**Background**

Spray contractors and small drone builders treat fields that are too wet, steep or small for a tractor. They fit their own motors, controllers and pump, and want a ready six-rotor sprayer frame with its tank and wiring. It travels by pickup and is set up at the field's edge by one person.

**Goals**

- Opposite rotor axes 1,800 mm apart, for propellers up to 32 in.
- 20 L of spray liquid, 20 kg, with air space above it.
- Folded and bare, it passes a gap 1.1 m wide and stands no taller than 750 mm.
- One person folds each arm without tools, with at most 60 N at the rotor. An arm let go must not slam.
- A damaged arm is changed with hand keys, without dismantling the hub.

**Constraints**

- Bare frame at most 12 kg; take-off mass up to 50 kg.
- Up to 150 N of thrust per rotor. A drive weighs about 1 kg and is held by four M4 screws on a 60 to 88 mm circle.
- Battery: 12 cells, 44.4 V, 65 N. Current is about 125 A in hover and 365 A in bursts.
- Nose-down or tail-down landing at 3 g, fully loaded.
- Ready to fly, nothing but the landing gear comes within 100 mm of the ground.
- The pump connects by 12 mm hose.
- Spray and splash stay out of the electrics; hosing down is not required.
- 200 frames a year, at no more than €900 each for materials, bought parts and outside work.
- The maker is a small drone workshop with general metal, plastic and composite machining, printing and sheet work. Local trade suppliers cast, mould, form, extrude, weld, heat-treat and coat, and sell composite stock, electronics and hardware.

The designer's answer:

## What 150 N does to an arm

Hover needs 50 × 9.81 / 6 = 82 N per rotor, so full thrust sets the sizes.

- At an outer root support 150 mm from the hub's centre: 150 N × 0.75 m = 113 N m.
- At a fold 425 mm out: 150 N × 0.475 m = 71 N m.
- Landing: 3 × 50 × 9.81 / 2 = 736 N on each skid end. I size for 1 kN, which is also 5 g at 41 kg.

## Which way the arms fold

| Option | Result |
|---|---|
| Sideways | A folded arm reaches 532 mm from its pin to the ring's edge, but the next pin is 425 mm away. The arms would have to stack. |
| Upward | With the pin above the tube, the tips stand about 1.16 m high, over the 750 mm limit. Thrust also pulls the joint open, against the lock. |
| Down, at the hub | With the pin 200 mm out, the ring would need to hang about 190 mm below the floor. |
| **Down, at mid-arm** | The ring clears the floor by 31 mm. Width is 999 mm over the latches, height 658 mm. |

The pin lies 32 mm below the tube's axis. Thrust therefore shuts the joint: the end faces meet only above z = 20 mm, at least 52 mm from the pin. The force is at most 71 N m / 0.052 m = 1.4 kN, or about 9 MPa on 160 mm² of land. Below the land each face is relieved by 0.25 mm, so that the halves touch level with the latch. The latch holds only the arm's weight, 5.9 N m / 0.061 m = 97 N, and landing shocks.

## A pivot that is its own brake

A loose pivot would drop a 1 kg drive through 0.55 m and 0.47 kg of arm through about 0.3 m, some 6.8 J in all. A damper would be one more part to leak. Instead, disc springs clamp the tongue between two phenolic washers with 3.7 kN. The washers' mean friction radius is 6.26 mm:

- wet, friction 0.12: 2 × 3,700 × 0.12 × 6.26 mm = 5.6 N m, which takes 8.7 J over 90°;
- dry, friction 0.3: 14 N m.

Raising a dry arm takes (14 + 5.9) / 0.475 = 42 N, plus the latch's snap.

Two packs of three discs would be squeezed by only 0.6 mm, and 0.13 mm of wear in the washers would leave 7 J, hardly more than the arm brings. Four packs are squeezed by 1.2 mm at the same force, and fade as far only after 0.26 mm.

Squeezing the fork's cheeks together would bend them. The springs press instead on a bush that slides through one cheek, and the nut pulls against the other.

When the arm hangs, a heel under the tongue stops on the fork's floor. A 150 N push on the ring becomes 150 × 475 / 7.75 = 9.2 kN there, or 164 MPa on its land. The same force bends the 8 mm pin to about 900 MPa, so the pin is hardened.

## Holding six roots in a thin hub

Two 2.5 mm plates stand 44 mm apart, with two split clamps per arm at radii of 85 and 150 mm. The outer clamp takes 113 N m / 0.065 m + 150 N = 1.9 kN, or 107 MPa in its two M4 bolts. A cast hub would need a large tool for 200 a year.

Carbon plates would be lighter. Aluminium costs less and is ductile enough for self-clinching nuts and standoffs, so the cost aim settles it.

Each clamp half is screwed to its own plate, so the seat stays open at 40.1 mm when its bolts are slack. A spare arm slides in from outside.

The arm tubes are carbon, 40 × 37 mm. At the root they see 113,000 / 1,683 = 67 MPa. Aluminium, which yields at about 276 MPa, would bear that too, but adds about 0.9 kg over 4.45 m of tube.

## Legs that straddle the tank

The tank hangs between splayed legs, with its outlet 120 mm above the ground. A skid's end stands 179 mm beyond its tee. At 1 kN a 20 × 17 mm tube sees 179,000 / 375 = 477 MPa. That is beyond 6061 and only 5% inside the 500 MPa I allow for carbon, with the bolt hole inside the tee left out. A skid in its tees must bear 1 kN on test before release.

The nearer leg takes 1 kN × 333 / 136 = 2.4 kN. Its 238 mm of splay over the 401 mm from brace to hub puts about 1.5 kN into the brace. Over each leg an extruded post joins the hub plates, and the socket's bolts pass through it.

## Materials and processes at 200 a year

| Pieces | Material | Process and what it asks |
|---|---|---|
| Hub plates | aluminium 6061-T6 | laser-cut, flat |
| Hinges, latches, clamps, mounts, sockets, tees | aluminium 6061-T6 | milled, all but the mounts anodised; open slots, round corners |
| Posts, 12 leg collars | aluminium 6061-T6 | extruded and cut; one constant section |
| Brace ends, pillars | aluminium 6061-T6 | turned |
| Fold and latch pins | stainless 420 | turned, hardened, ground |
| Thrust bushes | stainless 303 | turned, flange milled |
| Canopy, lower shell | ABS | vacuum-formed; 3° draft, soft edges |
| Tank | HDPE | rotationally moulded; 3 mm wall, large radii |
| Deck, battery plate | phenolic laminate | routed |
| Pad, bungs, leg gaskets | foam | laser-cut |
| Arms, legs, skids | carbon fibre | bought cut and drilled |

Injection moulds for the shells and a blow mould for the tank would cost too much per frame at this volume. Forming and rotational moulding need simpler tools.

Bought parts include the 110-400 filler cap, breather, push-in outlet, plugs and their boots, disc springs, grommets and fasteners.

## Leads across a moving joint

Each arm carries two 12 AWG leads and one signal lead. They cross the hinge 22 to 25 mm above the pin, so a fold draws up to 25 × π/2 = 39 mm. Waves in the tubes hold about 60 mm. A braided sleeve and rounded lips guard the leads at the joint.

They end in plugs inside the motor ring, which is open below. Two 4 AWG leads feed the board from a plug rated at 250 A, 500 A peak. It lies in the open on the tank. Bare, it and the motor plugs would take splash, so each wears a silicone boot that is 0.3 mm tight and laps 8 mm over the buyer's half. The manual asks for heat-shrink on the buyer's leads behind it. Foam bungs, grommets and a seam strip are meant to keep splash out of the hub.

## Building it, and changing an arm

1. Screw saddles, pillars and board to the bottom plate.
2. Build the arms complete, lay them into the saddles and plug them in.
3. Lower the top plate with its clamp halves and posts, then tighten the bolts.
4. Fit lower shell, legs and skids, then tank and braces. Pinch the leg collars last, because they slide to suit the moulded tank.
5. Fit deck, canopy and cap.

To change an arm, take off canopy and deck, unplug the arm, remove its cross screw, slacken four clamp bolts and draw it out.

## Check against the brief

Release waits for the tests, weighings, sums and prices called for here, and for the buyer's answers.

| Target | Verdict |
|---|---|
| 1,800 mm, 32 in propellers | Met: neighbouring discs clear by 87 mm |
| 20 L, 20 kg | To be tested: about 23 L estimated to the filler's lip |
| Folded 1.1 m × 750 mm | Met: 999 × 658 mm |
| 60 N, no slam | To be tested: 42 N plus the latch; 8.7 J against 6.8 J with new washers |
| Arm change | Met: hand keys, hub plates stay on |
| Frame 12 kg | To be weighed: budget 9.7 kg, but my sum of the pieces is nearer 10.9 kg |
| Take-off 50 kg | To be weighed: about 43.5 kg with drives, battery and liquid, before pump, nozzles and radios |
| 150 N thrust | To be tested: the tubes see 67 MPa and the hinge's land 9 MPa, but bolt preload, hub plates, rivet holes and fatigue must still be worked out |
| M4 on 60 to 88 mm | Met: slots reach 88.6 mm |
| Battery 65 N | To be tested on its straps |
| 125 A, 365 A | To be tested: the battery plug's rating covers both, but the arms' 60 A plugs have no reserve in a burst: less 5 A for pump and electronics, each gets (365 − 5) / 6 = 60 A; heating limits its length, and must be measured with the boots on |
| 3 g landing | To be tested: skid 351 MPa; legs and plates need a drop test |
| 100 mm clearance | Met: 120 mm |
| 12 mm hose | Met: the outlet's push-in elbow is made for it |
| Splash | To be tested: boots, 0.3 mm tight, close the battery plug on the tank and the motor plugs in their open rings; the hub is not watertight |
| 200 a year | Not shown: the processes suit it, but workshop hours and suppliers' capacity must be added up |
| €900 | Not costed; aluminium plates, formed shells, moulded tank and extruded sections serve it, but every piece must be priced before release |

These weak spots stay open:

- A 5 g pitched landing at 50 kg puts 1.2 kN on a skid's end, which makes about 585 MPa, more than I allow, and may break it. The brief asks for 3 g; if the buyer wants more, the skids need a thicker wall. He has yet to say.
- The pivot's brake fades as its washers wear, until someone tightens the nut. A worn one could let an arm slam on a hand. The four packs of disc springs bear twice the wear that two would, but a wear test must show how soon the nut is due.
- The motor supply has no fuse, since a blown one would drop the aircraft. A short could then start a fire, so the buyer must be asked which risk he prefers; until he answers, this isn't settled.

design.py (build123d, millimetres) builds the pieces and their assembly, and ends with product, the parts list, where each made piece names the folder of its shop programs. Its other words: bodies: what moves as one, the first standing still; joins: how the copies of a body hold; joints: a tree, each at 0 in the pose drawn; stops: copies that meet at the end of a range; springs: their two ends; cables: drawn only; order: each copy with the way it comes from, and how far; show: about six seconds of the product at work; carries: the load of its use; yearly: how many are made in a year; spec: the ratings, loads, sizes and flows of such a product; tools: tool points with their payload. Part 1 of 3:

FILE: design.py
"""Six-arm umbrella-folding frame for a crop sprayer: 1800 mm wheelbase, 20 litre tank."""
from functools import cache
from math import cos, hypot, radians, sin, sqrt, tan

from build123d import *


# ---------------------------------------------------------------- layout
ARMS = 6
ARM_ANGLES = [360 / ARMS * k for k in range(ARMS)]
ROTOR_R = 900
ARM_Z = 595
FOLD_R = 428  # the hinge's joint faces
FOLD_ANGLE = 90
CLEAR = {3: 3.4, 4: 4.5, 5: 5.5}  # clearance holes for M3 to M5
CLOSE_M4 = 4.1  # where an M4 screw locates a tube
PITCH = {3: 0.5, 4: 0.7, 5: 0.8, 6: 1}
LEAD_IN = 0.5

# ---------------------------------------------------------------- arm tubes
TUBE_D, TUBE_ID = 40, 37
SOCKET_D = 40.1  # seat for 40 mm carbon tube
SLEEVE_R = 22.5
TUBE_ROOT_R = 76
RIVET_D, RIVET_HOLE_D, RIVET_HEAD_D = 3.2, 3.3, 5.8  # countersunk blind rivets clock each tube in its sleeves, and keep it there
BUNG_R, BUNG_T, BUNG_GRIP = 95, 5, 1  # foam shuts each arm off from the hub
BUNG_SIGNAL_Y, BUNG_SLIT = -10, 0.3  # it opens at a slit to go round its three leads, and the tube squeezes it shut

# ---------------------------------------------------------------- fold hinge: x along the arm, from the joint faces
INNER_LENGTH, OUTER_LENGTH = 56, 53
SHOULDER, SHOULDER_D, LIP_R = 6, 35, 2  # the tubes butt on a shoulder that covers their cut edge and is rounded for the leads
LAND_Z, FACE_RELIEF = 20, 0.25  # the halves meet only above this height, level with the latch and 52 to 66 from the fold pin
INNER_RIVET_X, OUTER_RIVET_X = -40, 37  # under the sleeves
RIB_Y, RIB_TOP, RIB_BOTTOM, RIB_EDGE, RIB_SETBACK = 30, 6, -6, 1.5, 4
PINCH_Y, INNER_PINCH_X, OUTER_PINCH_X = 26, -51, 45  # two M4 screws hold a tube against 30 N m of twist
HINGE_SLIT, HINGE_SLIT_DEPTH = 1.2, 36
PAD_Z = 23  # the lugs stand on flats this far from the tube's axis
FOLD_PIN = (-3, -32)
FOLD_PIN_D, KNUCKLE_R = 8, 8.5  # the pin carries 1.3 kN at full thrust and 9 kN against the heel
FORK_W, FORK_GAP, FORK_LEAD_IN = 34, 18, 1
# The pivot is the arm's brake. Disc springs press on a bush that slides through one cheek; its flange presses washer, tongue and washer against the other cheek,
# where the nut bears. No cheek is bent, and the play behind the flange takes up the scatter of the washers.
WASHER_D, WASHER_BORE, WASHER_T = 16, 8.2, 1.5  # fabric-filled phenolic, which doesn't creep at 25 MPa
BUSH_D, BUSH_FLANGE_T, BUSH_PLAY, BUSH_PROUD, BUSH_EDGE = 11, 2, 0.5, 1, 0.3
BUSH_KEY_W, BUSH_KEY_PLAY = 11, 0.1  # a flat on the flange lies along the fork's floor, and keeps the bush from turning
TONGUE_Y = (WASHER_T - FORK_GAP / 2, FORK_GAP / 2 - BUSH_PLAY - BUSH_FLANGE_T - WASHER_T)
# Four packs of three nested discs lie rim to rim and bore to bore. 1.2 turns of the nut from snug give 3.7 kN: 5.6 N m wet (friction 0.12) and 14 N m dry (0.3).
# Wet, the fold takes 8.7 J against the 6.8 J of a falling arm with its drive; with 0.26 of wear it still takes 7 J, and with 0.4 the heel gets 6.4 kN. The nut takes up wear.
DISC_D, DISC_BORE, DISC_T, DISC_FREE_RISE, DISC_SQUEEZE, DISCS, DISC_PAIRS = 18, 8.2, 1, 0.5, 0.3, 3, 2  # discs in a pack, and pairs of packs
DISC_PACK = DISCS * DISC_T + DISC_FREE_RISE - DISC_SQUEEZE
FOLD_HEAD_D, FOLD_HEAD_T, FOLD_HEAD_FLATS = 14, 2.5, 12
CENTRE_D, CENTRE_L = 2, 1.73  # 60 degree centre hole in the pin's tip
FOLD_THREAD, FOLD_THREAD_L, FOLD_NECK_D, FOLD_NECK_L, FOLD_TAKE_UP, NUT_WASHER_T = 6, 11, 4.6, 2, 1.2, 1.6
FORK_X, TONGUE_X = -24, 16
KNUCKLE_TOP, LUG_ROOT_Z, FORK_BROW_X = -24, -24.5, 1.5  # the brow keeps a full wall over the bush's seat
STOP_R, STOP_SLOPE = -FOLD_PIN[1] - PAD_Z, 25  # the fork's floor: distance from the pin and slope
HEEL_LAND = (5.5, 10)  # where the heel bears on that floor; takes a push of 150 N on the folded arm's ring
CHEEK_W, CHEEK_GAP, CHEEK_Z, CHEEK_X, CHEEK_R = 20, 10, 36, 28, 2
CATCH_GAP = 11  # leaves the hook 0.7 a side, since the arm moves over as the pivot's washers wear
CHEEK_STEPS = [(29, 22), (38, 17)]  # width and height of the ridges beside the catch
LOCK_Z, LOCK_PIN_D = 29, 5
LATCH_PIN_X, CATCH_PIN_X = 10, -15
PIN_PLAY = 0.04
LATCH_W, LATCH_TOP, LATCH_NOSE_TOP, LATCH_ANGLE = 9.6, 40, 42.5, 17
LATCH_NOSE_X = -25
HOOK_TIP_Z, HOOK_TIP_W, HOOK_R = 25, 1.5, 2.6
HOOK_RAMP = 55  # from upright: dry, it rides over the catch pin up to a friction of 0.9
SPRING_X, SPRING_D, SPRING_WIRE, SPRING_FREE, SPRING_COILS = 21, 6, 0.7, 18, 7
SPRING_SEAT_D, SPRING_FLOOR, SPRING_ROOF = 7, 22, 36
CLIP_ROOT_D, CLIP_D = 4, 9  # DIN 6799 clip: groove and outside diameter
CLIP_T, CLIP_GROOVE, PIN_HEAD_T, PIN_END, PIN_FLOAT, PIN_RELIEF = 0.7, 0.8, 2, 1.5, 0.4, 0.2

# ---------------------------------------------------------------- motor mount: x outward, from the rotor axis
RING_R, RING_TOP, RING_BOTTOM, RING_WALL, RING_FLOOR, RING_CHAMFER = 57, 19, -10, 2.5, 3.5, 2
OPENING_D = 52
MOTOR_SLOT_W, MOTOR_SLOT_R = 4.4, 46.5  # four M4 motor screws, on any circle from 60 to 88
NECK_X, NECK_ROOT_X, NECK_SEAT_X = -123, -61, -70
NECK_W, NECK_LOW, NECK_BLEND, RING_BLEND = 40, -15, 8.5, 8.5
LUG_W, LUG_Z, LUG_END_X, LUG_SLIT = 15, -31.5, -85, 3
LUG_SCREWS_X, LUG_SCREW_Z, LUG_SPOT_D, LUG_SPOT_Y = (-116, -94), -27.5, 6, 7
CROSS_SLIT = 1.6
KEEL_X = -67.5
THROAT_D, THROAT_Z = 20, 3  # way for the motor's leads
MOUNT_RIVETS_X = (-111, -89)
CROWN_HOLE_AT, CROWN_HOLE_D, CROWN_HOLE_Z = (-67, 4), 2.5, 17  # a pair, left empty
RIM_SLOTS_Y, RIM_SLOT_Z, RIM_SLOT_SIZE = (-30, -15, 15, 30), 1, (10, 3)

# ---------------------------------------------------------------- hub: z from the arm plane
PLATE_T, PLATE_GAP = 2.5, 44
PLATE_Z = PLATE_GAP / 2 + PLATE_T
PLATE_FLAT, PLATE_TIP, PLATE_OPENING = 158, 160, 124
CLAMP_RADII, CLAMP_T, CLAMP_W, CLAMP_GAP, CLAMP_BOLT_Y, CLAMP_EDGE = (85, 150), 15, 60, 1, 25, 1
# Each half of a root clamp is screwed to its own plate, so the seat stands open at 40.1 with its bolts slack; 0.1 of spring in the plates lets them squeeze the tube.
KEEPERS, KEEPER_THREAD = [(4, 18), (-4, -18)], 6.5  # M3 screws that hold an upper half under the top plate
# A post joins the two plates over each leg, and the socket's bolts pass through it: 1 kN on a skid's end puts 155 MPa into the plates, the clamps' draw included.
POST_EYE_D, POST_WEB, POST_BLEND, POST_KEEPER_Y, POST_KEEPER_D = 8.5, 2.5, 1, 7, 7
CLINCH_D, CLINCH_T, CLINCH_SHANK_D, CLINCH_SHANK_L = 7.9, 2, 5.4, 0.9  # self-clinching M4 nuts for the cross screws
PILLAR_R, PILLAR_D, PILLAR_THREAD = 100, 8, 10
STANDOFF_D, STANDOFF_L = {3: 4.2, 4: 7.1}, 10  # self-clinching standoffs
CANOPY_SCREWS, BELLY_SCREWS, DECK_SCREWS = (134, 36), (28, 140), (40, 60)
DECK_SIZE, DECK_T = (110, 150), 2
DECK_SLOT_X, DECK_SLOT_Y, DECK_SIDE_SLOT, DECK_END_SLOT = 42, 50, (60, 10), (44, 14)  # ways up for the leads
BOARD_FLAT, BOARD_T, BOARD_SCREW_R, BOARD_SOCKET_R, CONTROLLER_SOCKET_Y = 44, 2, 39, 35, 33
LEAD_PAD_HOLE, SOCKET_PIN_HOLE, SMALL_PIN_HOLE = 7, 2.7, 1.8
LEAD_D, LEAD_PITCH = 11.5, 18  # the 4 AWG battery leads
ARM_LEAD_D, SLEEVING_D = 4.2, 10  # the 12 AWG leads of an arm, and the braid round them at its hinge
PUMP_LEAD_D, PUMP_LEAD_X = 2.3, -15  # 18 AWG
SIGNAL_D = 3.2  # four cores of 28 AWG in a jacket
SIGNAL_HOLE_Y, SIGNAL_HOLE_D, SIGNAL_GROMMET_D, SIGNAL_PITCH = 57, 17, 20, 4.5  # the leads for pump, flow meter and radar leave behind the board; the hole passes their plugs
LEAD_HOLE_D, LEAD_GROMMET_D, LEAD_GROMMET_LIP = 42, 45, 2  # passes the battery plug, so that the board lifts out with its leads on
SHELL_FLAT, SHELL_TIP, SHELL_WALL, SHELL_DRAFT, SHELL_EDGE, SEAM = 166, 177, 1.7, 3, 6, 1.2
BOSS_TIP_Y, BOSS_ROOT_Y = 38, 46
SHELL_Z = PLATE_GAP / 2 + STANDOFF_L + SHELL_WALL
ARM_HOLE_D, GROMMET_D = 47, 53
SEAM_SEAL_T, SEAM_SEAL_H = 1.5, 10  # a tee whose stem the seam squeezes by a fifth; only its edge is seen
LEG_GASKET_T, LEG_GASKET_RIM, LEG_GASKET_GRIP, LEG_GASKET_FLAT = 5, 8, 1.1, 162  # a splash lip round each leg socket, which its whole thickness touches despite the lean
SHELL_WASHER_T, SHELL_WASHER_SQUEEZE = 1.5, 0.3  # keeps spray out, and takes up the formed wall's scatter
DOME_FOOT, DOME_HEAD = (156, 97, 133, 122), (132, 90, 119, 114)  # nose y, corner x, corner y, flank x
DOME_Z, DOME_CROWN = 63, 1500

# ---------------------------------------------------------------- landing gear
# Legs and skids are carbon like the arms: at 500 MPa a skid's end bears 1 kN, 5 g in a pitched landing at 42 kg
LEG_D, LEG_WALL, LEG_SEAT_D = 20, 1.5, 20.1
LEG_Y, LEG_SPLAY = 68, 23.5
SKID_X, SKID_LENGTH = 363, 530
FOAM_D, FOAM_LENGTH, FOAM_END = 45, 178, 268
FOAM_GRIP = 0.6  # the sleeves are this much tight on the skid
SKID_Z = FOAM_D / 2
LEG_SPAN = (ARM_Z - PLATE_Z - SKID_Z) / cos(radians(LEG_SPLAY))  # from the skid's axis to the bottom plate
LEG_TOP_X = SKID_X - LEG_SPAN * sin(radians(LEG_SPLAY))
BARREL_R, BARREL_FLATS = 13, 24
BARREL_SLIT, BARREL_SLIT_DEPTH = 1.5, 25  # a bolt through barrel and tube locates the tube, and closes the slit barrel on it
TEE_LENGTH, TEE_HEIGHT, TEE_FLOOR, TEE_BOLT = 36, 48, 13, 36
LEG_SOCKET_LENGTH, LEG_SOCKET_FLOOR, LEG_SOCKET_BOLT, FLANGE_T = 42, 8, 30, 14
FLANGE_X, FLANGE_W, FLANGE_R = (-27, 5), 46, 5.5
FLANGE_BOLT_X, FLANGE_BOLT_PITCH = -9.5, (15, 35)
FLANGE_SCREWS = [(FLANGE_BOLT_X + x * FLANGE_BOLT_PITCH[0], y * FLANGE_BOLT_PITCH[1]) for x in (-0.5, 0.5) for y in (-0.5, 0.5)]
FLANGE_THREAD = 9
LEG_LENGTH = LEG_SPAN - TEE_FLOOR - LEG_SOCKET_FLOOR
COLLAR_R, COLLAR_L, COLLAR_SLIT = 12.5, 22, 2
EAR_W, EAR_END, EAR_SCREW = 12, 20, 16
TAB_T, TAB_END, TAB_HOLE, TAB_ROOT = 5, 30, 24, 14  # the tab tapers to a round end about its bolt, 4 clear of the tank at any lean
BRACE_D, BRACE_WALL, SPIGOT_D, BRACE_Z = 18, 1, 15.8, 169
EYE_D, EYE_FLATS, EYE_TIP, EYE_TIP_D, EYE_GAP, EYE_ROOT = 20, 14, 7, 15, 5.3, 11
EYE_SEAT, EYE_LENGTH, EYE_BOLT = 15, 33, 24  # from the eye's pin along the brace
BRACKET_SIZE, BRACKET_T, BRACKET_L, BRACKET_HOLES = (30, 18), 3, 16, (22, 10)

# ---------------------------------------------------------------- tank: z from its waist
TANK_Z, TANK_WALL = 348, 3  # holds 23 litres to the filler's lip
TANK_SIDE, BLOCK_SIDE = 178, 132
WING_PLAN = [(120, -202, 10), (200, -164, 20), (TANK_SIDE, -100, 60), (TANK_SIDE, 135, 25), (120, 175, 10)]  # x, y, radius
RIDGE = [(-281, 32), (-125, 94), (125, 94), (240, 47)]  # y, z
SHOULDER_X, SHOULDER_SLOPE = 124, 0.5
HULL = [  # z, half width, front, rear, corner radius
    (130, 153, -256, 215, 32), (85, 153, -256, 215, 32), (42, 153, -256, 215, 32), (0, 152, -244, 206, 40), (-48, 144, -200, 170, 48),
    (-88, 131, -160, 137, 55), (-123, 104, -122, 106, 55), (-153, 66, -78, 70, 36), (-174, 34, -34, 34, 16)]
SUMP_SIZE, SUMP_Z = (96, 92), -183
BLOCK = [(50, -129, 135), (164, -117, 105)]  # z, front, rear
BAY = [(47, 94, -5), (177, 99, -40)]  # battery bay: z, half width, front
NOTCH_W, NOTCH_Z, NOTCH_DEPTH = 30, 150, 8
KEEL_AT, KEEL_SLOPE, KEEL_SIZE, KEEL_DEPTH = (0, -196, -52), 44, (20, 90), 5  # channel under the nose
FILLER_TILT, FILLER_AT = 12, (0, -211, 109)  # middle of the neck's rim
FILLER_D, FILLER_PITCH, FILLER_TURNS = 110, 25.4 / 5, 2  # SPI 110-400 neck finish, five threads an inch
FILLER_L, FILLER_THREAD = 18, FILLER_TURNS * FILLER_PITCH  # length of the moulded thread, and how much of it the cap takes
DRAIN_D, DRAIN_THREAD, DRAIN_PITCH = 20, 14, 1.5
DRAIN_BOSS_D, DRAIN_BOSS_L, DRAIN_PILOT_D, DRAIN_PILOT_L = 28, 16, 19.8, 2.5
DRAIN_FLATS, DRAIN_FLATS_L = 24, 8  # the welding tool spins it by these
INSERT_D, INSERT_L = 6, 10  # knurled M5 inserts
POCKET_L, POCKET_CORE_D, POCKET_CORE_L, POCKET_FLARE, POCKET_CROWN_R = 11, 5.5, 13, 1.2, 4  # blind pockets, cored and then drilled to size
WALL_INSERTS, SHOULDER_INSERT, NOSE_INSERTS = [(92, 136), (96, 107)], (88, -167), [(37, -214), (37, -184)]
TRAY_SIZE, TRAY_T, TRAY_Y, TRAY_SCREWS = (170, 176), 2, 104, (70, 72)
TRAY_LIFT, TRAY_FOOT_D = 2, 22  # four moulded feet leave room for the straps under the plate
STRAP_W, STRAP_T, STRAP_X, STRAP_Y, LONG_STRAP_Y = 20, 0.8, 72, 38, 80  # two straps across and one lengthwise
STRAP_SLOT = (STRAP_W + 8, 6)
BED_T, BED_HOLE_D = 5, 12  # firm non-slip foam, 2.25 higher than the screws' heads
CAP_D, CAP_H, CAP_T, CAP_RIBS, CAP_RIB_D = 115, 27, 3, 18, 118
CAP_RELIEF_D, CAP_RELIEF_L, CAP_MOUTH_D = 110.4, 4, 112
GASKET_T, GASKET_SQUEEZE, GASKET_GRIP, GASKET_BORE, GASKET_LAND = 3, 1, 0.6, 101, 0.5  # closed-cell PE foam, squeezed a third by hand
VENT_AT, VENT_HOLE_D, VENT_TURN, VENT_RING_D = (14, 19), 8.4, 48, 9
VENT_LEGS, VENT_LEG_T, VENT_SLIT, VENT_BARB, VENT_NOSE = 6, 0.8, 1, 0.4, 4  # the breather's stem is slit into sprung legs
VENT_LIFT = 0.15  # its O-ring holds its rim off the cap, which leaves the barbs room to spring out
CORD_D, GLAND_DEPTH, GLAND_W = 1.5, 1.15, 1.9  # O-rings under the breather and the outlet, squeezed 23%


# ================================================================ helpers
def spin(x, y, angle):
    a = radians(angle)
    return x * cos(a) - y * sin(a), x * sin(a) + y * cos(a)


def corners(x, y):
    return [(x, y), (-x, y), (-x, -y), (x, -y)]


def mirrored(half):
    """The whole outline from its right half."""
    return half + [(-p[0], *p[1:]) for p in half[::-1] if p[0]]


def rounded(points):
    """A polygon of (x, y) or (x, y, corner radius)."""
    with BuildSketch() as outline:
        Polygon(*[p[:2] for p in points], align=None)
        for x, y, *radius in points:
            if radius:
                fillet(outline.vertices().sort_by_distance((x, y, 0))[0], radius[0])
    face = outline.face()
    return face if face.normal_at().Z > 0 else -face


def tangent_point(centre, r, point, side):
    """Where a line from a point touches a circle; side 1 lies anticlockwise from the point."""
    dx, dy = point[0] - centre[0], point[1] - centre[1]
    along, across = r**2 / (dx**2 + dy**2), side * r * sqrt(dx**2 + dy**2 - r**2) / (dx**2 + dy**2)
    return centre[0] + along * dx - across * dy, centre[1] + along * dy + across * dx


def rod(d, start, way, length, mode=Mode.ADD):
    """A cylinder from a point along a direction, in the part that is being built."""
    with Locations(Plane(start, z_dir=way)):
        Cylinder(d / 2, length, align=(Align.CENTER, Align.CENTER, Align.MIN), mode=mode)


def bore(d, start, way, length):
    rod(d, start, way, length, Mode.SUBTRACT)


def seat(d, start, way, length):
    """A bore with a lead-in chamfer at its mouth."""
    bore(d, start, way, length)
    with Locations(Plane(start, z_dir=way)):
        Cone(d / 2 + LEAD_IN, d / 2, LEAD_IN, align=(Align.CENTER, Align.CENTER, Align.MIN), mode=Mode.SUBTRACT)


def tapped(m, start, way, thread):
    """A blind tapped hole, drilled three pitches deeper than its thread."""
    bore(m, start, way, thread)
    bore(m - PITCH[m], start, way, thread + 3 * PITCH[m])


def rivet_hole(start, way, length):
    """Countersunk in a sleeve's outside."""
    bore(RIVET_HOLE_D, start, way, length)
    with Locations(Plane(start, z_dir=way)):
        Cone(RIVET_HEAD_D / 2, RIVET_HOLE_D / 2, (RIVET_HEAD_D - RIVET_HOLE_D) / 2, align=(Align.CENTER, Align.CENTER, Align.MIN), mode=Mode.SUBTRACT)


def slab(xs, ys, zs, mode=Mode.ADD):
    with Locations((sum(xs) / 2, sum(ys) / 2, sum(zs) / 2)):
        Box(abs(xs[1] - xs[0]), abs(ys[1] - ys[0]), abs(zs[1] - zs[0]), mode=mode)


def both(size):
    return -size / 2, size / 2


def revolved(points):
    """A turned shape from its half section (radius, z)."""
    with BuildPart() as turned:
        with BuildSketch(Plane.XZ):
            Polygon(*points, align=None)
        revolve(axis=Axis.Z)
    return turned.part


def plain_tube(d, inside, length):
    with BuildPart() as tube:
        with BuildSketch():
            Circle(d / 2)
            Circle(inside / 2, mode=Mode.SUBTRACT)
        extrude(amount=length)
    return tube.part


# ================================================================ fold hinge
def rib_section():
    with BuildSketch() as section:
        with Locations((0, (RIB_TOP + RIB_BOTTOM) / 2)):
            RectangleRounded(2 * RIB_Y, RIB_TOP - RIB_BOTTOM, RIB_EDGE)
    return section.sketch


def sleeve_section():
    """The tube's sleeve with a pinch rib on each side, seen along the arm."""
    with BuildSketch() as section:
        Circle(SLEEVE_R)
        add(rib_section())
    return section.sketch


def from_pin(angle, out, along):
    """A point that lies out from the fold pin in one direction, and along a face square to it."""
    x, z = spin(out, along, angle)
    return FOLD_PIN[0] + x, FOLD_PIN[1] + z


def touch_point(point, side):
    """Where a line from a point touches the knuckle's circle."""
    return tangent_point(FOLD_PIN, KNUCKLE_R, point, side)


def fork_profile():
    root, brow = (FORK_X, LUG_ROOT_Z), (FORK_BROW_X, KNUCKLE_TOP)
    with BuildSketch() as profile:
        with Locations(FOLD_PIN):
            Circle(KNUCKLE_R)
        add(rounded([(FORK_X, -10), root, touch_point(root, 1), FOLD_PIN, touch_point(brow, -1), brow, (0, KNUCKLE_TOP), (0, -10)]))
    return profile.sketch


def tongue_profile():
    """The heel under the knuckle lands on the fork's floor when the arm hangs straight down."""
    root = (TONGUE_X, LUG_ROOT_Z)
    heel = [from_pin(90 + STOP_SLOPE + FOLD_ANGLE, STOP_R, along) for along in HEEL_LAND]
    with BuildSketch() as profile:
        with Locations(FOLD_PIN):
            Circle(KNUCKLE_R)
        with Locations((0, KNUCKLE_TOP)):
            Rectangle(2 * KNUCKLE_R, KNUCKLE_R, align=(Align.MAX, Align.MIN), mode=Mode.SUBTRACT)
        add(rounded([(0, -10), (0, KNUCKLE_TOP), (FOLD_PIN[0], KNUCKLE_TOP), FOLD_PIN, touch_point(root, -1), root, (TONGUE_X, -10)]))
        add(rounded([FOLD_PIN, touch_point(heel[0], -1), *heel, touch_point(heel[1], 1)]))
    return profile.sketch


def cheek_profile(end):
    return rounded([(0, 10), (end, 10), (end, CHEEK_Z, CHEEK_R), (0, CHEEK_Z, CHEEK_R)])


def lead_way():
    """The bore through a half's shoulder, with its rounded lip; z from the relieved face."""
    with BuildPart() as room:
        with BuildSketch(Plane.XZ):
            Rectangle(SHOULDER_D / 2, SHOULDER, align=Align.MIN)
            Rectangle(SHOULDER_D / 2 + LIP_R, LIP_R, align=Align.MIN)
            with Locations((SHOULDER_D / 2 + LIP_R, LIP_R)):
                Circle(LIP_R, mode=Mode.SUBTRACT)
        revolve(axis=Axis.Z)
    return room.part


def hinge_half(mouth, cheek_end, slot, steps, lug, pinch_x, pin_x, rivet_x):
    """What the two halves share. mouth: the x of the end that takes the tube."""
    way, room = 1 if mouth > 0 else -1, lead_way()
    with BuildPart() as half:
        with BuildSketch(Plane.YZ):
            Circle(SLEEVE_R)
        extrude(amount=mouth)
        with BuildSketch(Plane.YZ.offset(way * RIB_SETBACK)):
            add(rib_section())
        extrude(amount=mouth - way * RIB_SETBACK)
        extrude(Plane.XZ * cheek_profile(cheek_end), amount=CHEEK_W / 2, both=True)
        for width, height in steps:
            slab((0, cheek_end), both(width), (0, height))
        extrude(Plane.XZ * lug, amount=FORK_W / 2, both=True)
        slab((0, cheek_end), both(slot), (PAD_Z, CHEEK_Z), Mode.SUBTRACT)
        slab((0, way * FACE_RELIEF), both(2 * RIB_Y), (KNUCKLE_TOP, LAND_Z), Mode.SUBTRACT)
        seat(SOCKET_D, (mouth, 0, 0), (-way, 0, 0), abs(mouth) - SHOULDER)
        with Locations(Plane((way * FACE_RELIEF, 0, 0), z_dir=(way, 0, 0))):
            add(room, mode=Mode.SUBTRACT)
        slab((mouth, mouth - way * HINGE_SLIT_DEPTH), both(2 * RIB_Y), both(HINGE_SLIT), Mode.SUBTRACT)
        for y in both(2 * PINCH_Y):
            bore(CLEAR[4], (pinch_x, y, 0), (0, 0, 1), RIB_TOP)
            bore(4, (pinch_x, y, 0), (0, 0, -1), -RIB_BOTTOM)
        rivet_hole((rivet_x, 0, -SLEEVE_R), (0, 0, 1), SLEEVE_R)
        bore(FOLD_PIN_D, (FOLD_PIN[0], FORK_W / 2, FOLD_PIN[1]), (0, -1, 0), FORK_W)
        seat(LOCK_PIN_D, (pin_x, CHEEK_W / 2, LOCK_Z), (0, -1, 0), CHEEK_W)
    return half.part


def make_inner_hinge():
    nose, side = FOLD_PIN[0] + KNUCKLE_R, FORK_GAP / 2
    with BuildPart() as hinge:
        add(hinge_half(-INNER_LENGTH, FORK_X, CATCH_GAP, CHEEK_STEPS, fork_profile(), INNER_PINCH_X, CATCH_PIN_X, INNER_RIVET_X))
        gap = rounded([from_pin(90 + STOP_SLOPE, out, along) for out, along in ((STOP_R, -20), (STOP_R, 30), (-20, 30), (-20, -20))])
        extrude(Plane.XZ * gap, amount=side, both=True, mode=Mode.SUBTRACT)
        mouth = rounded([(nose - FORK_LEAD_IN, -side), (nose + 1, -side - FORK_LEAD_IN - 1), (nose + 1, side + FORK_LEAD_IN + 1), (nose - FORK_LEAD_IN, side)])
        extrude(Plane.XY.offset(FOLD_PIN[1]) * mouth, amount=KNUCKLE_R, both=True, mode=Mode.SUBTRACT)
        seat(BUSH_D, (FOLD_PIN[0], FORK_W / 2, FOLD_PIN[1]), (0, -1, 0), FORK_W / 2)
    return hinge.part


def make_outer_hinge():
    with BuildPart() as hinge:
        add(hinge_half(OUTER_LENGTH, CHEEK_X, CHEEK_GAP, [], tongue_profile(), OUTER_PINCH_X, LATCH_PIN_X, OUTER_RIVET_X))
        for flank in zip(TONGUE_Y, both(2 * FORK_W)):
            slab(both(2 * TONGUE_X), flank, (-PAD_Z, -2 * PAD_Z), Mode.SUBTRACT)
        seat(FOLD_PIN_D, (FOLD_PIN[0], TONGUE_Y[1], FOLD_PIN[1]), (0, -1, 0), FORK_W)
        bore(SPRING_SEAT_D, (SPRING_X, 0, SPRING_FLOOR), (0, 0, 1), PAD_Z - SPRING_FLOOR)
    return hinge.part


BUSH_L = BUSH_FLANGE_T + BUSH_PLAY + (FORK_W - FORK_GAP) / 2 + BUSH_PROUD


def bush_flange():
    """Round like the washer, and drawn out toward +y to its flat."""
    r, corner = WASHER_D / 2, (BUSH_KEY_W / 2, STOP_R - BUSH_KEY_PLAY)
    with BuildSketch() as flange:
        Circle(r)
        add(rounded(mirrored([(0, 0), tangent_point((0, 0), r, corner, -1), corner])))
    return flange.sketch


def make_thrust_bush():
    """z = 0 is the face that rubs on the washer."""
    r, inside = (BUSH_D - PIN_PLAY) / 2, FOLD_PIN_D / 2
    with BuildPart() as bush:
        extrude(bush_flange(), amount=BUSH_FLANGE_T)
        add(revolved([(0, 0), (r, 0), (r, BUSH_L - BUSH_EDGE), (r - BUSH_EDGE, BUSH_L), (0, BUSH_L)]))
        add(revolved([(0, 0), (inside, 0), (inside, BUSH_L - BUSH_EDGE), (inside + BUSH_EDGE, BUSH_L), (0, BUSH_L)]), mode=Mode.SUBTRACT)
    return bush.part


def latch_profile():
    """A see-saw: the hook drops behind the catch pin, level with the pivot, so that load doesn't lift it; the thumb presses the tail.

    The pins' play gives it 0.1 of room, and a hook that is another 0.15 short still wedges in behind the pin.
    Each half's land is milled in the set-up that reams its pins' holes, so that the two together use 0.05 of this.
    """
    hook_x, bridge_z = CATCH_PIN_X - (LOCK_PIN_D - PIN_PLAY) / 2, LOCK_Z + LOCK_PIN_D / 2 + 0.4
    a = radians(LATCH_ANGLE)
    tail_z = LOCK_Z + (PAD_Z - LOCK_Z + (CHEEK_X - LATCH_PIN_X) * sin(a)) / cos(a)  # meets the floor when fully pressed
    ramp_z = HOOK_TIP_Z + (hook_x - HOOK_TIP_W - LATCH_NOSE_X) / tan(radians(HOOK_RAMP))
    return rounded([
        (hook_x, HOOK_TIP_Z), (hook_x, bridge_z, HOOK_R), (-9, bridge_z, 4), (1, PAD_Z), (5, PAD_Z), (LATCH_PIN_X + 2, PAD_Z + 1, 6), (CHEEK_X, tail_z),
        (CHEEK_X, LATCH_TOP, 1.5), (-13, LATCH_TOP, 4), (-17, LATCH_NOSE_TOP, 2), (LATCH_NOSE_X, LATCH_NOSE_TOP, 1.5), (LATCH_NOSE_X, ramp_z, 1),
        (hook_x - HOOK_TIP_W, HOOK_TIP_Z)])


def make_latch():
    with BuildPart() as latch:
        extrude(Plane.XZ * latch_profile(), amount=LATCH_W / 2, both=True)
        bore(LOCK_PIN_D, (LATCH_PIN_X, -LATCH_W / 2, LOCK_Z), (0, 1, 0), LATCH_W)
        bore(SPRING_SEAT_D, (SPRING_X, 0, SPRING_ROOF), (0, 0, -1), SPRING_ROOF - PAD_Z)
    return latch.part


def lock_pin_section():
    """A hardened, ground pin with a groove for a DIN 6799 clip and a relief under its head; z = 0 under the head."""
    r, head, root = (LOCK_PIN_D - PIN_PLAY) / 2, LOCK_PIN_D / 2 + 1.5, CLIP_ROOT_D / 2
    groove = -CHEEK_W - PIN_FLOAT
    end = groove - CLIP_GROOVE - PIN_END
    return [(0, end), (r - LEAD_IN, end), (r, end + LEAD_IN), (r, groove - CLIP_GROOVE), (root, groove - CLIP_GROOVE), (root, groove), (r, groove),
            (r, -CLIP_GROOVE), (r - PIN_RELIEF, -CLIP_GROOVE), (r - PIN_RELIEF, 0), (head, 0), (head, PIN_HEAD_T), (0, PIN_HEAD_T)]


FOLD_SHANK_L = 2 * DISC_PAIRS * DISC_PACK + BUSH_PROUD + FORK_W - FOLD_TAKE_UP  # ends inside the far cheek, so that the nut pulls on the fork and not on the pin's shoulder


def make_fold_pin():
    """A shoulder bolt, hardened and ground; its thread leads it through bush, washers and tongue. z = 0 under the head."""
    r, thread_r, neck_r, shoulder = (FOLD_PIN_D - PIN_PLAY) / 2, FOLD_THREAD / 2, FOLD_NECK_D / 2, -FOLD_SHANK_L
    end = shoulder - FOLD_THREAD_L
    with BuildPart() as pin:
        add(revolved([
            (0, end + CENTRE_L), (CENTRE_D / 2, end), (thread_r - LEAD_IN, end), (thread_r, end + LEAD_IN), (thread_r, shoulder - FOLD_NECK_L), (neck_r, shoulder - FOLD_NECK_L), (neck_r, shoulder),
            (r - LEAD_IN, shoulder), (r, shoulder + LEAD_IN), (r, -CLIP_GROOVE), (r - PIN_RELIEF, -CLIP_GROOVE), (r - PIN_RELIEF, 0),
            (FOLD_HEAD_D / 2, 0), (FOLD_HEAD_D / 2, FOLD_HEAD_T), (0, FOLD_HEAD_T)]))
        for side in (1, -1):
            slab(both(FOLD_HEAD_D), (side * FOLD_HEAD_FLATS / 2, side * FOLD_HEAD_D), (0, FOLD_HEAD_T), Mode.SUBTRACT)
    return pin.part


def make_lock_pin():
    return revolved(lock_pin_section())


def make_latch_spring():
    """The room that the coil takes; it presses with 8 N shut and 15 N open."""
    return plain_tube(SPRING_D, SPRING_D - 2 * SPRING_WIRE, SPRING_ROOF - SPRING_FLOOR)


INNER_TUBE_L = FOLD_R - SHOULDER - TUBE_ROOT_R
OUTER_TUBE_L = ROTOR_R + NECK_SEAT_X - FOLD_R - SHOULDER


def arm_tube(start, length, holes):
    """Bought cut to length, chamfered, and drilled in one jig. holes: diameter, distance from the hub's centre, and 1 above or -1 below."""
    with BuildPart() as tube:
        add(plain_tube(TUBE_D, TUBE_ID, length))
        chamfer(tube.edges().filter_by(GeomType.CIRCLE).group_by(SortBy.RADIUS)[-1], LEAD_IN)
        for d, r, side in holes:
            bore(d, (0, 0, r - start), (-side, 0, 0), TUBE_D)
    return tube.part


def make_inner_tube():
    return arm_tube(TUBE_ROOT_R, INNER_TUBE_L, [(CLOSE_M4, CLAMP_RADII[0], 1), (RIVET_HOLE_D, FOLD_R + INNER_RIVET_X, -1)])


def make_outer_tube():
    return arm_tube(FOLD_R + SHOULDER, OUTER_TUBE_L, [(RIVET_HOLE_D, FOLD_R + OUTER_RIVET_X, -1), *[(RIVET_HOLE_D, ROTOR_R + x, 1) for x in MOUNT_RIVETS_X]])


def make_tube_bung():
    with BuildPart() as bung:
        with BuildSketch():
            Circle((TUBE_ID + BUNG_GRIP) / 2)
            with GridLocations(0, XT60[2], 1, 2):
                Circle(ARM_LEAD_D / 2, mode=Mode.SUBTRACT)
            with Locations((0, BUNG_SIGNAL_Y)):
                Circle(SIGNAL_D / 2, mode=Mode.SUBTRACT)
            with Locations((0, XT60[2] / 2)):
                Rectangle(BUNG_SLIT, TUBE_D, align=(Align.CENTER, Align.MAX), mode=Mode.SUBTRACT)
        extrude(amount=BUNG_T)
    return bung.part


# ================================================================ motor mount
def neck_section():
    """Round the tube, with four shoulders and the pinch lug below."""
    with BuildSketch() as section:
        Circle(SLEEVE_R)
        with Locations((0, NECK_LOW)):
            Rectangle(NECK_W, RING_TOP - NECK_LOW, align=(Align.CENTER, Align.MIN))
        Rectangle(LUG_W, -LUG_Z, align=(Align.CENTER, Align.MAX))
        hollows = [v for v in section.vertices() if abs(hypot(v.X, v.Y) - SLEEVE_R) < 0.01 and abs(v.Y) > 1]
        fillet([v for v in hollows if v.Y > NECK_LOW + 1], NECK_BLEND)
        keel = sqrt(SLEEVE_R**2 - (LUG_W / 2) ** 2)
        for side in (1, -1):
            add(rounded([(0, NECK_LOW), (side * NECK_W / 2, NECK_LOW), (side * LUG_W / 2, -keel - 2, NECK_BLEND), (side * LUG_W / 2, LUG_Z), (0, LUG_Z)]))
    return section.sketch


def mount_plan():
    with BuildSketch() as plan:
        Circle(RING_R)
        Rectangle(-NECK_X, 2 * SLEEVE_R, align=(Align.MAX, Align.CENTER))
        fillet([v for v in plan.vertices() if NECK_X + 1 < v.X < 0], RING_BLEND)
    return plan.sketch


def motor_opening():
    with BuildSketch() as opening:
        Circle(OPENING_D / 2)
        for angle in (0, 90):
            SlotOverall(2 * MOTOR_SLOT_R, MOTOR_SLOT_W, rotation=angle)
    return opening.sketch


def make_motor_mount():
    crown = SLEEVE_R - RING_TOP
    with BuildPart() as mount:
        extrude(Plane.XY.offset(LUG_Z) * mount_plan(), amount=RING_TOP - LUG_Z)
        chamfer([e for e in mount.faces().sort_by(Axis.Z)[-1].edges() if e.center().X > NECK_X + 1], RING_CHAMFER)
        slab((NECK_X, NECK_ROOT_X), both(2 * RING_R), both(-2 * LUG_Z), Mode.SUBTRACT)
        extrude(Plane.YZ.offset(NECK_X) * neck_section(), amount=NECK_ROOT_X - NECK_X)
        # the crown runs out above, the keel below
        above = rounded([(NECK_ROOT_X, RING_TOP), (NECK_ROOT_X, SLEEVE_R + 1), (NECK_ROOT_X - crown - 1, SLEEVE_R + 1)])
        below = rounded([(LUG_END_X, LUG_Z), (LUG_END_X, -SLEEVE_R), (KEEL_X, -SLEEVE_R), (KEEL_X + SLEEVE_R + RING_BOTTOM, RING_BOTTOM), (RING_R, RING_BOTTOM), (RING_R, LUG_Z)])
        for cut in (above, below):
            extrude(Plane.XZ * cut, amount=RING_R + 1, both=True, mode=Mode.SUBTRACT)
        bore(2 * (RING_R - RING_WALL), (0, 0, RING_TOP - RING_FLOOR), (0, 0, -1), 2 * SLEEVE_R)  # open below
        extrude(motor_opening(), amount=RING_TOP, mode=Mode.SUBTRACT)
        seat(SOCKET_D, (NECK_X, 0, 0), (1, 0, 0), NECK_SEAT_X - NECK_X)
        bore(THROAT_D, (NECK_SEAT_X, 0, THROAT_Z), (1, 0, 0), SLEEVE_R)
        slab((NECK_X, LUG_END_X), both(LUG_SLIT), (LUG_Z, 0), Mode.SUBTRACT)
        slab((LUG_END_X, LUG_END_X - CROSS_SLIT), both(2 * RING_R), (LUG_Z, 0), Mode.SUBTRACT)
        for x in LUG_SCREWS_X:
            bore(CLEAR[3], (x, 0, LUG_SCREW_Z), (0, -1, 0), SLEEVE_R)
            bore(LUG_SPOT_D, (x, -LUG_SPOT_Y, LUG_SCREW_Z), (0, -1, 0), SLEEVE_R)
            bore(3, (x, 0, LUG_SCREW_Z), (0, 1, 0), SLEEVE_R)
        for x in MOUNT_RIVETS_X:
            rivet_hole((x, 0, SLEEVE_R), (0, 0, -1), SLEEVE_R)
        for y in both(2 * CROWN_HOLE_AT[1]):
            bore(CROWN_HOLE_D, (CROWN_HOLE_AT[0], y, CROWN_HOLE_Z), (0, 0, 1), SLEEVE_R)
        with BuildSketch(Plane.YZ):
            with Locations(*[(y, RIM_SLOT_Z) for y in RIM_SLOTS_Y]):
                SlotOverall(*RIM_SLOT_SIZE, rotation=90)
        extrude(amount=RING_R, mode=Mode.SUBTRACT)
    return mount.part


# ================================================================ hub
CLAMP_BOLTS = [spin(r, y, a) for a in ARM_ANGLES for r in CLAMP_RADII for y in both(2 * CLAMP_BOLT_Y)]
CROSS_SCREWS = [spin(CLAMP_RADII[0], 0, a) for a in ARM_ANGLES]
PILLARS = [(0, y) for y in both(2 * PILLAR_R)]
POSTS = corners(LEG_TOP_X + FLANGE_BOLT_X, LEG_Y)
KEEPER_SCREWS = [spin(r + x, y, a) for a in ARM_ANGLES for r in CLAMP_RADII for x, y in KEEPERS] + [(x, y + side) for x, y in POSTS for side in both(2 * POST_KEEPER_Y)]
SOCKET_SCREWS = [(sx * (LEG_TOP_X + x), sy * (LEG_Y + y)) for sx, sy in corners(1, 1) for x, y in FLANGE_SCREWS]
BOARD_SCREWS = corners(*spin(BOARD_SCREW_R, 0, 30))


def hexagon_point(flat, y):
    """The point of a hexagon's side that lies y beside the line to its corner."""
    return (flat - abs(y) * sin(radians(30))) / cos(radians(30)), y


def plate_outline():
    tip_y = 2 * (PLATE_FLAT - PLATE_TIP * cos(radians(30)))
    with BuildSketch() as outline:
        add(rounded([(*spin(PLATE_TIP, y, a), 10) for a in ARM_ANGLES for y in (-tip_y, tip_y)]))
        with PolarLocations(sum(CLAMP_RADII) / 2, ARMS):
            RectangleRounded(38, 28, 10, mode=Mode.SUBTRACT)
        with Locations(*CLAMP_BOLTS, *PILLARS, *SOCKET_SCREWS):
            Circle(CLEAR[4] / 2, mode=Mode.SUBTRACT)
    return outline.sketch


def make_top_plate():
    with BuildPart() as plate:
        with BuildSketch():
            add(plate_outline())
            Circle(PLATE_OPENING / 2, mode=Mode.SUBTRACT)
            with Locations(*corners(*CANOPY_SCREWS), *corners(*DECK_SCREWS)):
                Circle(STANDOFF_D[4] / 2, mode=Mode.SUBTRACT)
            with Locations(*KEEPER_SCREWS):
                Circle(CLEAR[3] / 2, mode=Mode.SUBTRACT)
            with Locations(*CROSS_SCREWS):
                Circle(CLINCH_SHANK_D / 2, mode=Mode.SUBTRACT)
            with Locations((0, 130), (0, -130)):
                RectangleRounded(56, 30, 10, mode=Mode.SUBTRACT)
        extrude(amount=PLATE_T)
    return plate.part


def make_bottom_plate():
    with BuildPart() as plate:
        with BuildSketch():
            add(plate_outline())
            Circle(LEAD_HOLE_D / 2, mode=Mode.SUBTRACT)
            with Locations(*corners(*BELLY_SCREWS)):
                Circle(STANDOFF_D[4] / 2, mode=Mode.SUBTRACT)
            with Locations(*BOARD_SCREWS):
                Circle(STANDOFF_D[3] / 2, mode=Mode.SUBTRACT)
            with Locations((0, SIGNAL_HOLE_Y)):
                Circle(SIGNAL_HOLE_D / 2, mode=Mode.SUBTRACT)
            with Locations((0, 130), (0, -130)):
                RectangleRounded(34, 30, 10, mode=Mode.SUBTRACT)
        extrude(amount=PLATE_T)
    return plate.part


def root_clamp_profile():
    with BuildSketch() as profile:
        add(rounded(mirrored([(CLAMP_W / 2, CLAMP_GAP / 2), (CLAMP_W / 2, PLATE_GAP / 2, CLAMP_EDGE)])))
        Circle(SOCKET_D / 2, mode=Mode.SUBTRACT)
    return profile.sketch


def clamp_half(bolt_hole):
    """The gap between two halves lets the bolts squeeze the tube. A spare arm slides in from +x, with the plates left on."""
    with BuildPart() as half:
        extrude(Plane.YZ * root_clamp_profile(), amount=CLAMP_T / 2, both=True)
        seat(SOCKET_D, (CLAMP_T / 2, 0, 0), (-1, 0, 0), CLAMP_T)
        for y in both(2 * CLAMP_BOLT_Y):
            bore(bolt_hole, (0, y, 0), (0, 0, 1), PLATE_GAP)
    return half.part


def make_root_saddle():
    """The lower half, tapped through: screwed to the bottom plate from below, it takes the clamp bolts from above."""
    return clamp_half(4)


def make_root_clamp():
    """The upper half, which hangs under the top plate; a cross screw through it clocks the tube and keeps it in."""
    with BuildPart() as clamp:
        add(clamp_half(CLEAR[4]))
        bore(CLOSE_M4, (0, 0, 0), (0, 0, 1), PLATE_GAP)
        for x, y in KEEPERS:
            tapped(3, (x, y, PLATE_GAP / 2), (0, 0, -1), KEEPER_THREAD)
    return clamp.part


def make_hub_pillar():
    with BuildPart() as pillar:
        Cylinder(PILLAR_D / 2, PLATE_GAP)
        chamfer(pillar.edges().filter_by(GeomType.CIRCLE), LEAD_IN)
        for end in (1, -1):
            tapped(4, (0, 0, end * PLATE_GAP / 2), (0, 0, -end), PILLAR_THREAD)
    return pillar.part


def post_section():
    """Four eyes for the socket's bolts, on an H of webs that carries shear from plate to plate."""
    across, along = FLANGE_BOLT_PITCH
    with BuildSketch() as section:
        Rectangle(POST_WEB, along)
        with GridLocations(0, along, 1, 2):
            Rectangle(across, POST_WEB)
        with GridLocations(across, along, 2, 2):
            Circle(POST_EYE_D / 2)
        with GridLocations(0, 2 * POST_KEEPER_Y, 1, 2):
            Circle(POST_KEEPER_D / 2)
        fillet([v for v in section.vertices() if abs(v.X) < across / 2 and POST_WEB / 2 + 0.01 > min(abs(v.X), abs(abs(v.Y) - along / 2)) > POST_WEB / 2 - 0.01], POST_BLEND)
    return section.sketch


def make_leg_post():
    with BuildPart() as post:
        extrude(post_section(), amount=PLATE_GAP / 2, both=True)
        with GridLocations(*FLANGE_BOLT_PITCH, 2, 2):
            Hole(CLEAR[4] / 2)
        for y in both(2 * POST_KEEPER_Y):
            tapped(3, (0, y, PLATE_GAP / 2), (0, 0, -1), KEEPER_THREAD)
    return post.part


def make_deck():
    """Carries the buyer's flight controller and receiver."""
    with BuildPart() as deck:
        with BuildSketch():
            RectangleRounded(*DECK_SIZE, 20)
            with Locations(*corners(*DECK_SCREWS)):
                Circle(CLEAR[4] / 2, mode=Mode.SUBTRACT)
            with GridLocations(45, 45, 2, 2):  # flight controller, 45 x 45 pattern
                Circle(CLEAR[3] / 2, mode=Mode.SUBTRACT)
            with GridLocations(2 * DECK_SLOT_X, 0, 2, 1):
                SlotOverall(*DECK_SIDE_SLOT, rotation=90, mode=Mode.SUBTRACT)
            with GridLocations(0, 2 * DECK_SLOT_Y, 1, 2):
                SlotOverall(*DECK_END_SLOT, mode=Mode.SUBTRACT)
        extrude(amount=DECK_T)
    return deck.part


def board_outline():
    return [spin(BOARD_FLAT / cos(radians(15)), 0, 15 + 30 * k) for k in range(2 * ARMS)]


def make_power_board():
    with BuildPart() as board:
        with BuildSketch():
            Polygon(*board_outline(), align=None)
            with Locations(*BOARD_SCREWS):
                Circle(3.2 / 2, mode=Mode.SUBTRACT)
            with GridLocations(0, LEAD_PITCH, 1, 2):
                Circle(LEAD_PAD_HOLE / 2, mode=Mode.SUBTRACT)
            with Locations(*PUMP_LEADS, *[(x, CONTROLLER_SOCKET_Y) for x in both(XT30[2])]):
                Circle(SMALL_PIN_HOLE / 2, mode=Mode.SUBTRACT)
            with PolarLocations(BOARD_SOCKET_R, ARMS), GridLocations(0, XT60[2], 1, 2):
                Circle(SOCKET_PIN_HOLE / 2, mode=Mode.SUBTRACT)
        extrude(amount=BOARD_T)
    return board.part


# ================================================================ shell
def shell_plan(inset):
    half = [(*hexagon_point(SHELL_FLAT, -BOSS_ROOT_Y), 6), (SHELL_TIP, -BOSS_TIP_Y, 11), (SHELL_TIP, BOSS_TIP_Y, 11), (*hexagon_point(SHELL_FLAT, BOSS_ROOT_Y), 6)]
    plan = rounded([(*spin(x, y, a), r) for a in ARM_ANGLES for x, y, r in half])
    return Face(plan.outer_wire().offset_2d(-inset)) if inset else plan


@cache
def shell_body(inset=0, foot=SEAM / 2):
    """The outside of a half shell, or with an inset the room inside it; open toward -z."""
    top, lean = SHELL_Z - inset, tan(radians(SHELL_DRAFT))
    with BuildPart() as shell:
        loft([Plane.XY.offset(z) * shell_plan(inset + (z - SEAM / 2) * lean) for z in (foot, top)], ruled=True)
        fillet(shell.faces().sort_by(Axis.Z)[-1].edges(), SHELL_EDGE - inset)
    return shell.part


def dome_plan(share, inset):
    """The raised centre's outline, from its foot (0) to its head (1)."""
    nose, x, y, flank = (a + (b - a) * share for a, b in zip(DOME_FOOT, DOME_HEAD))
    nose, x, y, flank = nose - 1.35 * inset, x - 0.9 * inset, y - 1.0 * inset, flank - 1.05 * inset
    return rounded(mirrored([(0, -nose, 170), (x, -y, 38 - inset), (flank, 0, 380), (x, y, 38 - inset), (0, nose, 170)]))


@cache
def canopy_body(inset=0, foot=SEAM / 2):
    rise = DOME_Z - 4 - SHELL_Z
    with BuildPart() as dome:
        loft([Plane.XY.offset(SHELL_Z + share * rise) * dome_plan(share, inset) for share in (-0.15, 1.3)], ruled=True)
        with Locations((0, 0, DOME_Z - DOME_CROWN)):
            Sphere(DOME_CROWN - inset, rotation=(90, 0, 0), mode=Mode.INTERSECT)
        fillet(dome.faces().filter_by(GeomType.SPHERE)[0].edges(), 6 - inset)
    with BuildPart() as canopy:
        add(shell_body(inset, foot))
        add(dome.part)
        fillet(canopy.edges(Select.NEW), 4 + inset)
    return canopy.part

def half_shell(body, screws):
    with BuildPart() as shell:
        add(body())
        add(body(SHELL_WALL, -1), mode=Mode.SUBTRACT)
        for angle in ARM_ANGLES:
            bore(ARM_HOLE_D, (*spin(SHELL_FLAT, 0, angle), 0), (*spin(1, 0, angle), 0), 20)
        for x, y in corners(*screws):
            bore(CLEAR[4], (x, y, 0), (0, 0, 1), SHELL_Z + 1)
    return shell.part


def make_canopy():
    return half_shell(canopy_body, CANOPY_SCREWS)


def leg_windows():
    """Room for the leg sockets, which go in along the legs and drop straight out with the whole landing gear."""
    lean, drop = radians(LEG_SPLAY), SHELL_Z - PLATE_Z
    shift = LEG_TOP_X + drop * tan(lean)
    x0, x1 = LEG_TOP_X + FLANGE_X[0] / cos(lean) - 1.5, shift + FLANGE_X[1] / cos(lean) + 1
    with BuildSketch() as windows:
        for sx, sy in corners(1, 1):
            with Locations((sx * (x0 + x1) / 2, sy * LEG_Y)):
                RectangleRounded(x1 - x0, FLANGE_W + 2, FLANGE_R)
            with Locations((sx * shift, sy * LEG_Y)):
                Circle(BARREL_R / cos(lean) + 1)
    return windows.sketch


def make_lower_shell():
    """Built as it is formed, with its floor on top."""
    with BuildPart() as shell:
        add(half_shell(shell_body, BELLY_SCREWS))
        extrude(Plane.XY.offset(PLATE_Z) * leg_windows(), amount=SHELL_Z, mode=Mode.SUBTRACT)
        bore(LEAD_HOLE_D, (0, 0, 0), (0, 0, 1), SHELL_Z + 1)
        bore(SIGNAL_HOLE_D, (0, -SIGNAL_HOLE_Y, 0), (0, 0, 1), SHELL_Z + 1)
    return shell.part


def make_seam_seal():
    """A length of strip, as it lies between the grommets of the first two arms; its back laps both shells from inside."""
    reach, between = SHELL_TIP + SEAM_SEAL_T, 360 / ARMS
    apex = spin(GROMMET_D / 2 / sin(radians(between / 2)), 0, between / 2)
    sector = rounded([apex, (reach, GROMMET_D / 2), spin(2 * reach, 0, between / 2), spin(reach, -GROMMET_D / 2, between)])
    back = shell_plan(SHELL_WALL + SEAM_SEAL_T)
    with BuildPart() as seal:
        for inset, height in ((0, SEAM_SEAL_T), (SHELL_WALL, SEAM_SEAL_H)):
            extrude((shell_plan(inset) - back) & sector, amount=height / 2, both=True)
    return seal.part


GASKET_DROP = SHELL_Z - SHELL_WALL - PLATE_Z - LEG_GASKET_T / 2  # from the bottom plate to a leg gasket's middle
GASKET_X = LEG_TOP_X + GASKET_DROP * tan(radians(LEG_SPLAY))


def make_leg_gasket():
    """Stuck inside the lower shell over a window; it hugs the leaning socket. x outboard from the leg's axis, +y toward the shell's wall."""
    inboard, outboard, barrel = (x / cos(radians(LEG_SPLAY)) for x in (*FLANGE_X, BARREL_R))
    flange, notch = FLANGE_W / 2, BARREL_FLATS / 2
    rear, side, nose = inboard - LEG_GASKET_RIM, flange + LEG_GASKET_RIM, -BARREL_R / 2
    wall = lambda y: hexagon_point(LEG_GASKET_FLAT, LEG_Y + y)[0] - GASKET_X
    outline = rounded([(rear, -side, 5), (outboard + LEG_GASKET_RIM, -side, 8), (wall(nose), nose, 8), (wall(side), side, 5), (rear, side, 5)])
    half = [(-barrel, notch, FLANGE_R), (inboard, notch, 2), (inboard, flange, FLANGE_R), (outboard, flange, FLANGE_R), (outboard, notch + 1, FLANGE_R), (barrel, -nose, 10)]
    socket = rounded(half + [(x, -y, r) for x, y, r in half[::-1]])
    with BuildPart() as gasket:
        extrude(outline, amount=LEG_GASKET_T)
        extrude(Face(socket.outer_wire().offset_2d(-LEG_GASKET_GRIP)), amount=LEG_GASKET_T, both=True, mode=Mode.SUBTRACT)
    return gasket.part


# ================================================================ landing gear: z up the leg, x outboard
def barrel_section():
    with BuildSketch() as section:
        Circle(BARREL_R)
        Rectangle(BARREL_FLATS, 2 * BARREL_R, mode=Mode.INTERSECT)
    return section.sketch


def flange_section():
    with BuildSketch() as section:
        with Locations((sum(FLANGE_X) / 2, 0)):
            RectangleRounded(FLANGE_X[1] - FLANGE_X[0], FLANGE_W, FLANGE_R)
        with Locations((FLANGE_X[0], 0)):
            RectangleRounded(2 * (-FLANGE_X[0] - BARREL_R), BARREL_FLATS, FLANGE_R, mode=Mode.SUBTRACT)
        add(barrel_section(), rotation=90)
        fillet([v for v in section.vertices() if abs(v.X - FLANGE_X[1]) < 0.01 and abs(v.Y) < BARREL_R], FLANGE_R)
    return section.sketch


SOCKET_FACE = Plane((0, 0, 0), x_dir=(cos(radians(LEG_SPLAY)), 0, -sin(radians(LEG_SPLAY))), z_dir=(sin(radians(LEG_SPLAY)), 0, cos(radians(LEG_SPLAY))))


def make_leg_socket():
    with BuildPart() as socket:
        with BuildSketch(Plane.XY.offset(-LEG_SOCKET_LENGTH)):
            add(barrel_section(), rotation=90)
        extrude(amount=LEG_SOCKET_LENGTH - FLANGE_T)
        extrude(Plane.XY.offset(-FLANGE_T) * flange_section(), amount=2 * FLANGE_T)
        split(bisect_by=SOCKET_FACE, keep=Keep.BOTTOM)
        seat(LEG_SEAT_D, (0, 0, -LEG_SOCKET_LENGTH), (0, 0, 1), LEG_SOCKET_LENGTH - LEG_SOCKET_FLOOR)
        bore(CLOSE_M4, (0, -BARREL_R, -LEG_SOCKET_BOLT), (0, 1, 0), 2 * BARREL_R)
        slab(both(2 * BARREL_R), both(BARREL_SLIT), (-LEG_SOCKET_LENGTH, BARREL_SLIT_DEPTH - LEG_SOCKET_LENGTH), Mode.SUBTRACT)
        for x, y in FLANGE_SCREWS:
            tapped(4, SOCKET_FACE.from_local_coords((x, y, 0)), -SOCKET_FACE.z_dir, FLANGE_THREAD)
    return socket.part


def tee_section():
    with BuildSketch() as section:
        add(barrel_section())
        Rectangle(BARREL_FLATS, TEE_FLOOR + 2, align=(Align.CENTER, Align.MIN))
    return section.sketch


def make_skid_tee():
    with BuildPart() as tee:
        extrude(Plane.XZ * tee_section(), amount=TEE_LENGTH / 2, both=True)
        extrude(barrel_section(), amount=TEE_HEIGHT)
        seat(LEG_SEAT_D, (0, TEE_LENGTH / 2, 0), (0, -1, 0), TEE_LENGTH)
        seat(LEG_SEAT_D, (0, 0, TEE_HEIGHT), (0, 0, -1), TEE_HEIGHT - TEE_FLOOR)
        for z in (0, TEE_BOLT):
            bore(CLOSE_M4, (-BARREL_R, 0, z), (1, 0, 0), 2 * BARREL_R)
        for zs in ((0, -BARREL_R), (TEE_HEIGHT - BARREL_SLIT_DEPTH, TEE_HEIGHT)):
            slab(both(BARREL_SLIT), both(TEE_LENGTH), zs, Mode.SUBTRACT)
    return tee.part


# each tube's bolt holes: place along it and direction
LEG_HOLES = [(TEE_BOLT - TEE_FLOOR, (1, 0, 0)), (LEG_LENGTH - LEG_SOCKET_BOLT + LEG_SOCKET_FLOOR, (0, 1, 0))]
SKID_HOLES = [(SKID_LENGTH / 2 + y, (1, 0, 0)) for y in both(2 * LEG_Y)]
BRACE_PIN_X = SKID_X - (BRACE_Z - SKID_Z) * tan(radians(LEG_SPLAY)) - TAB_HOLE / cos(radians(LEG_SPLAY))
BRACE_LENGTH = 2 * (BRACE_PIN_X - EYE_SEAT)
BRACE_HOLES = [(z, (0, 1, 0)) for z in (EYE_BOLT - EYE_SEAT, BRACE_LENGTH - EYE_BOLT + EYE_SEAT)]


def drilled_tube(d, wall, length, holes, hole_d):
    with BuildPart() as tube:
        add(plain_tube(d, d - 2 * wall, length))
        for z, way in holes:
            bore(hole_d, Vector(0, 0, z) - Vector(way) * d, way, 2 * d)
    return tube.part


def make_leg():
    return drilled_tube(LEG_D, LEG_WALL, LEG_LENGTH, LEG_HOLES, CLOSE_M4)


def make_skid():
    return drilled_tube(LEG_D, LEG_WALL, SKID_LENGTH, SKID_HOLES, CLOSE_M4)


def make_brace():
    return drilled_tube(BRACE_D, BRACE_WALL, BRACE_LENGTH, BRACE_HOLES, CLEAR[3])


def make_foam_sleeve():
    return plain_tube(FOAM_D, LEG_D - FOAM_GRIP, FOAM_LENGTH)


def collar_section(bore_d=LEG_SEAT_D):
    with BuildSketch() as section:
        Circle(COLLAR_R)
        add(rounded([(0, -TAB_T / 2), (0, TAB_T / 2), (-TAB_END, TAB_T / 2, 1), (-TAB_END, -TAB_T / 2, 1)]))
        add(rounded(mirrored([(EAR_W / 2, 0), (EAR_W / 2, EAR_END, 1)])))
        fillet([v for v in section.vertices() if abs(hypot(v.X, v.Y) - COLLAR_R) < 0.01 and abs(v.Y) > 1], 0.6)
        Circle(bore_d / 2, mode=Mode.SUBTRACT)
        Rectangle(COLLAR_SLIT, EAR_END, align=(Align.CENTER, Align.MIN), mode=Mode.SUBTRACT)
    return section.sketch


def tab_profile():
    """The collar seen along its tab's bolt."""
    eye, r, root = (-TAB_HOLE, 0), TAB_END - TAB_HOLE, COLLAR_L / 2
    with BuildSketch() as profile:
        with Locations(eye):
            Circle(r)
        upper = [(COLLAR_R, root), (-TAB_ROOT, root), tangent_point(eye, r, (-TAB_ROOT, root), 1)]
        add(rounded(upper + [(x, -z) for x, z in upper[::-1]]))
    return profile.sketch
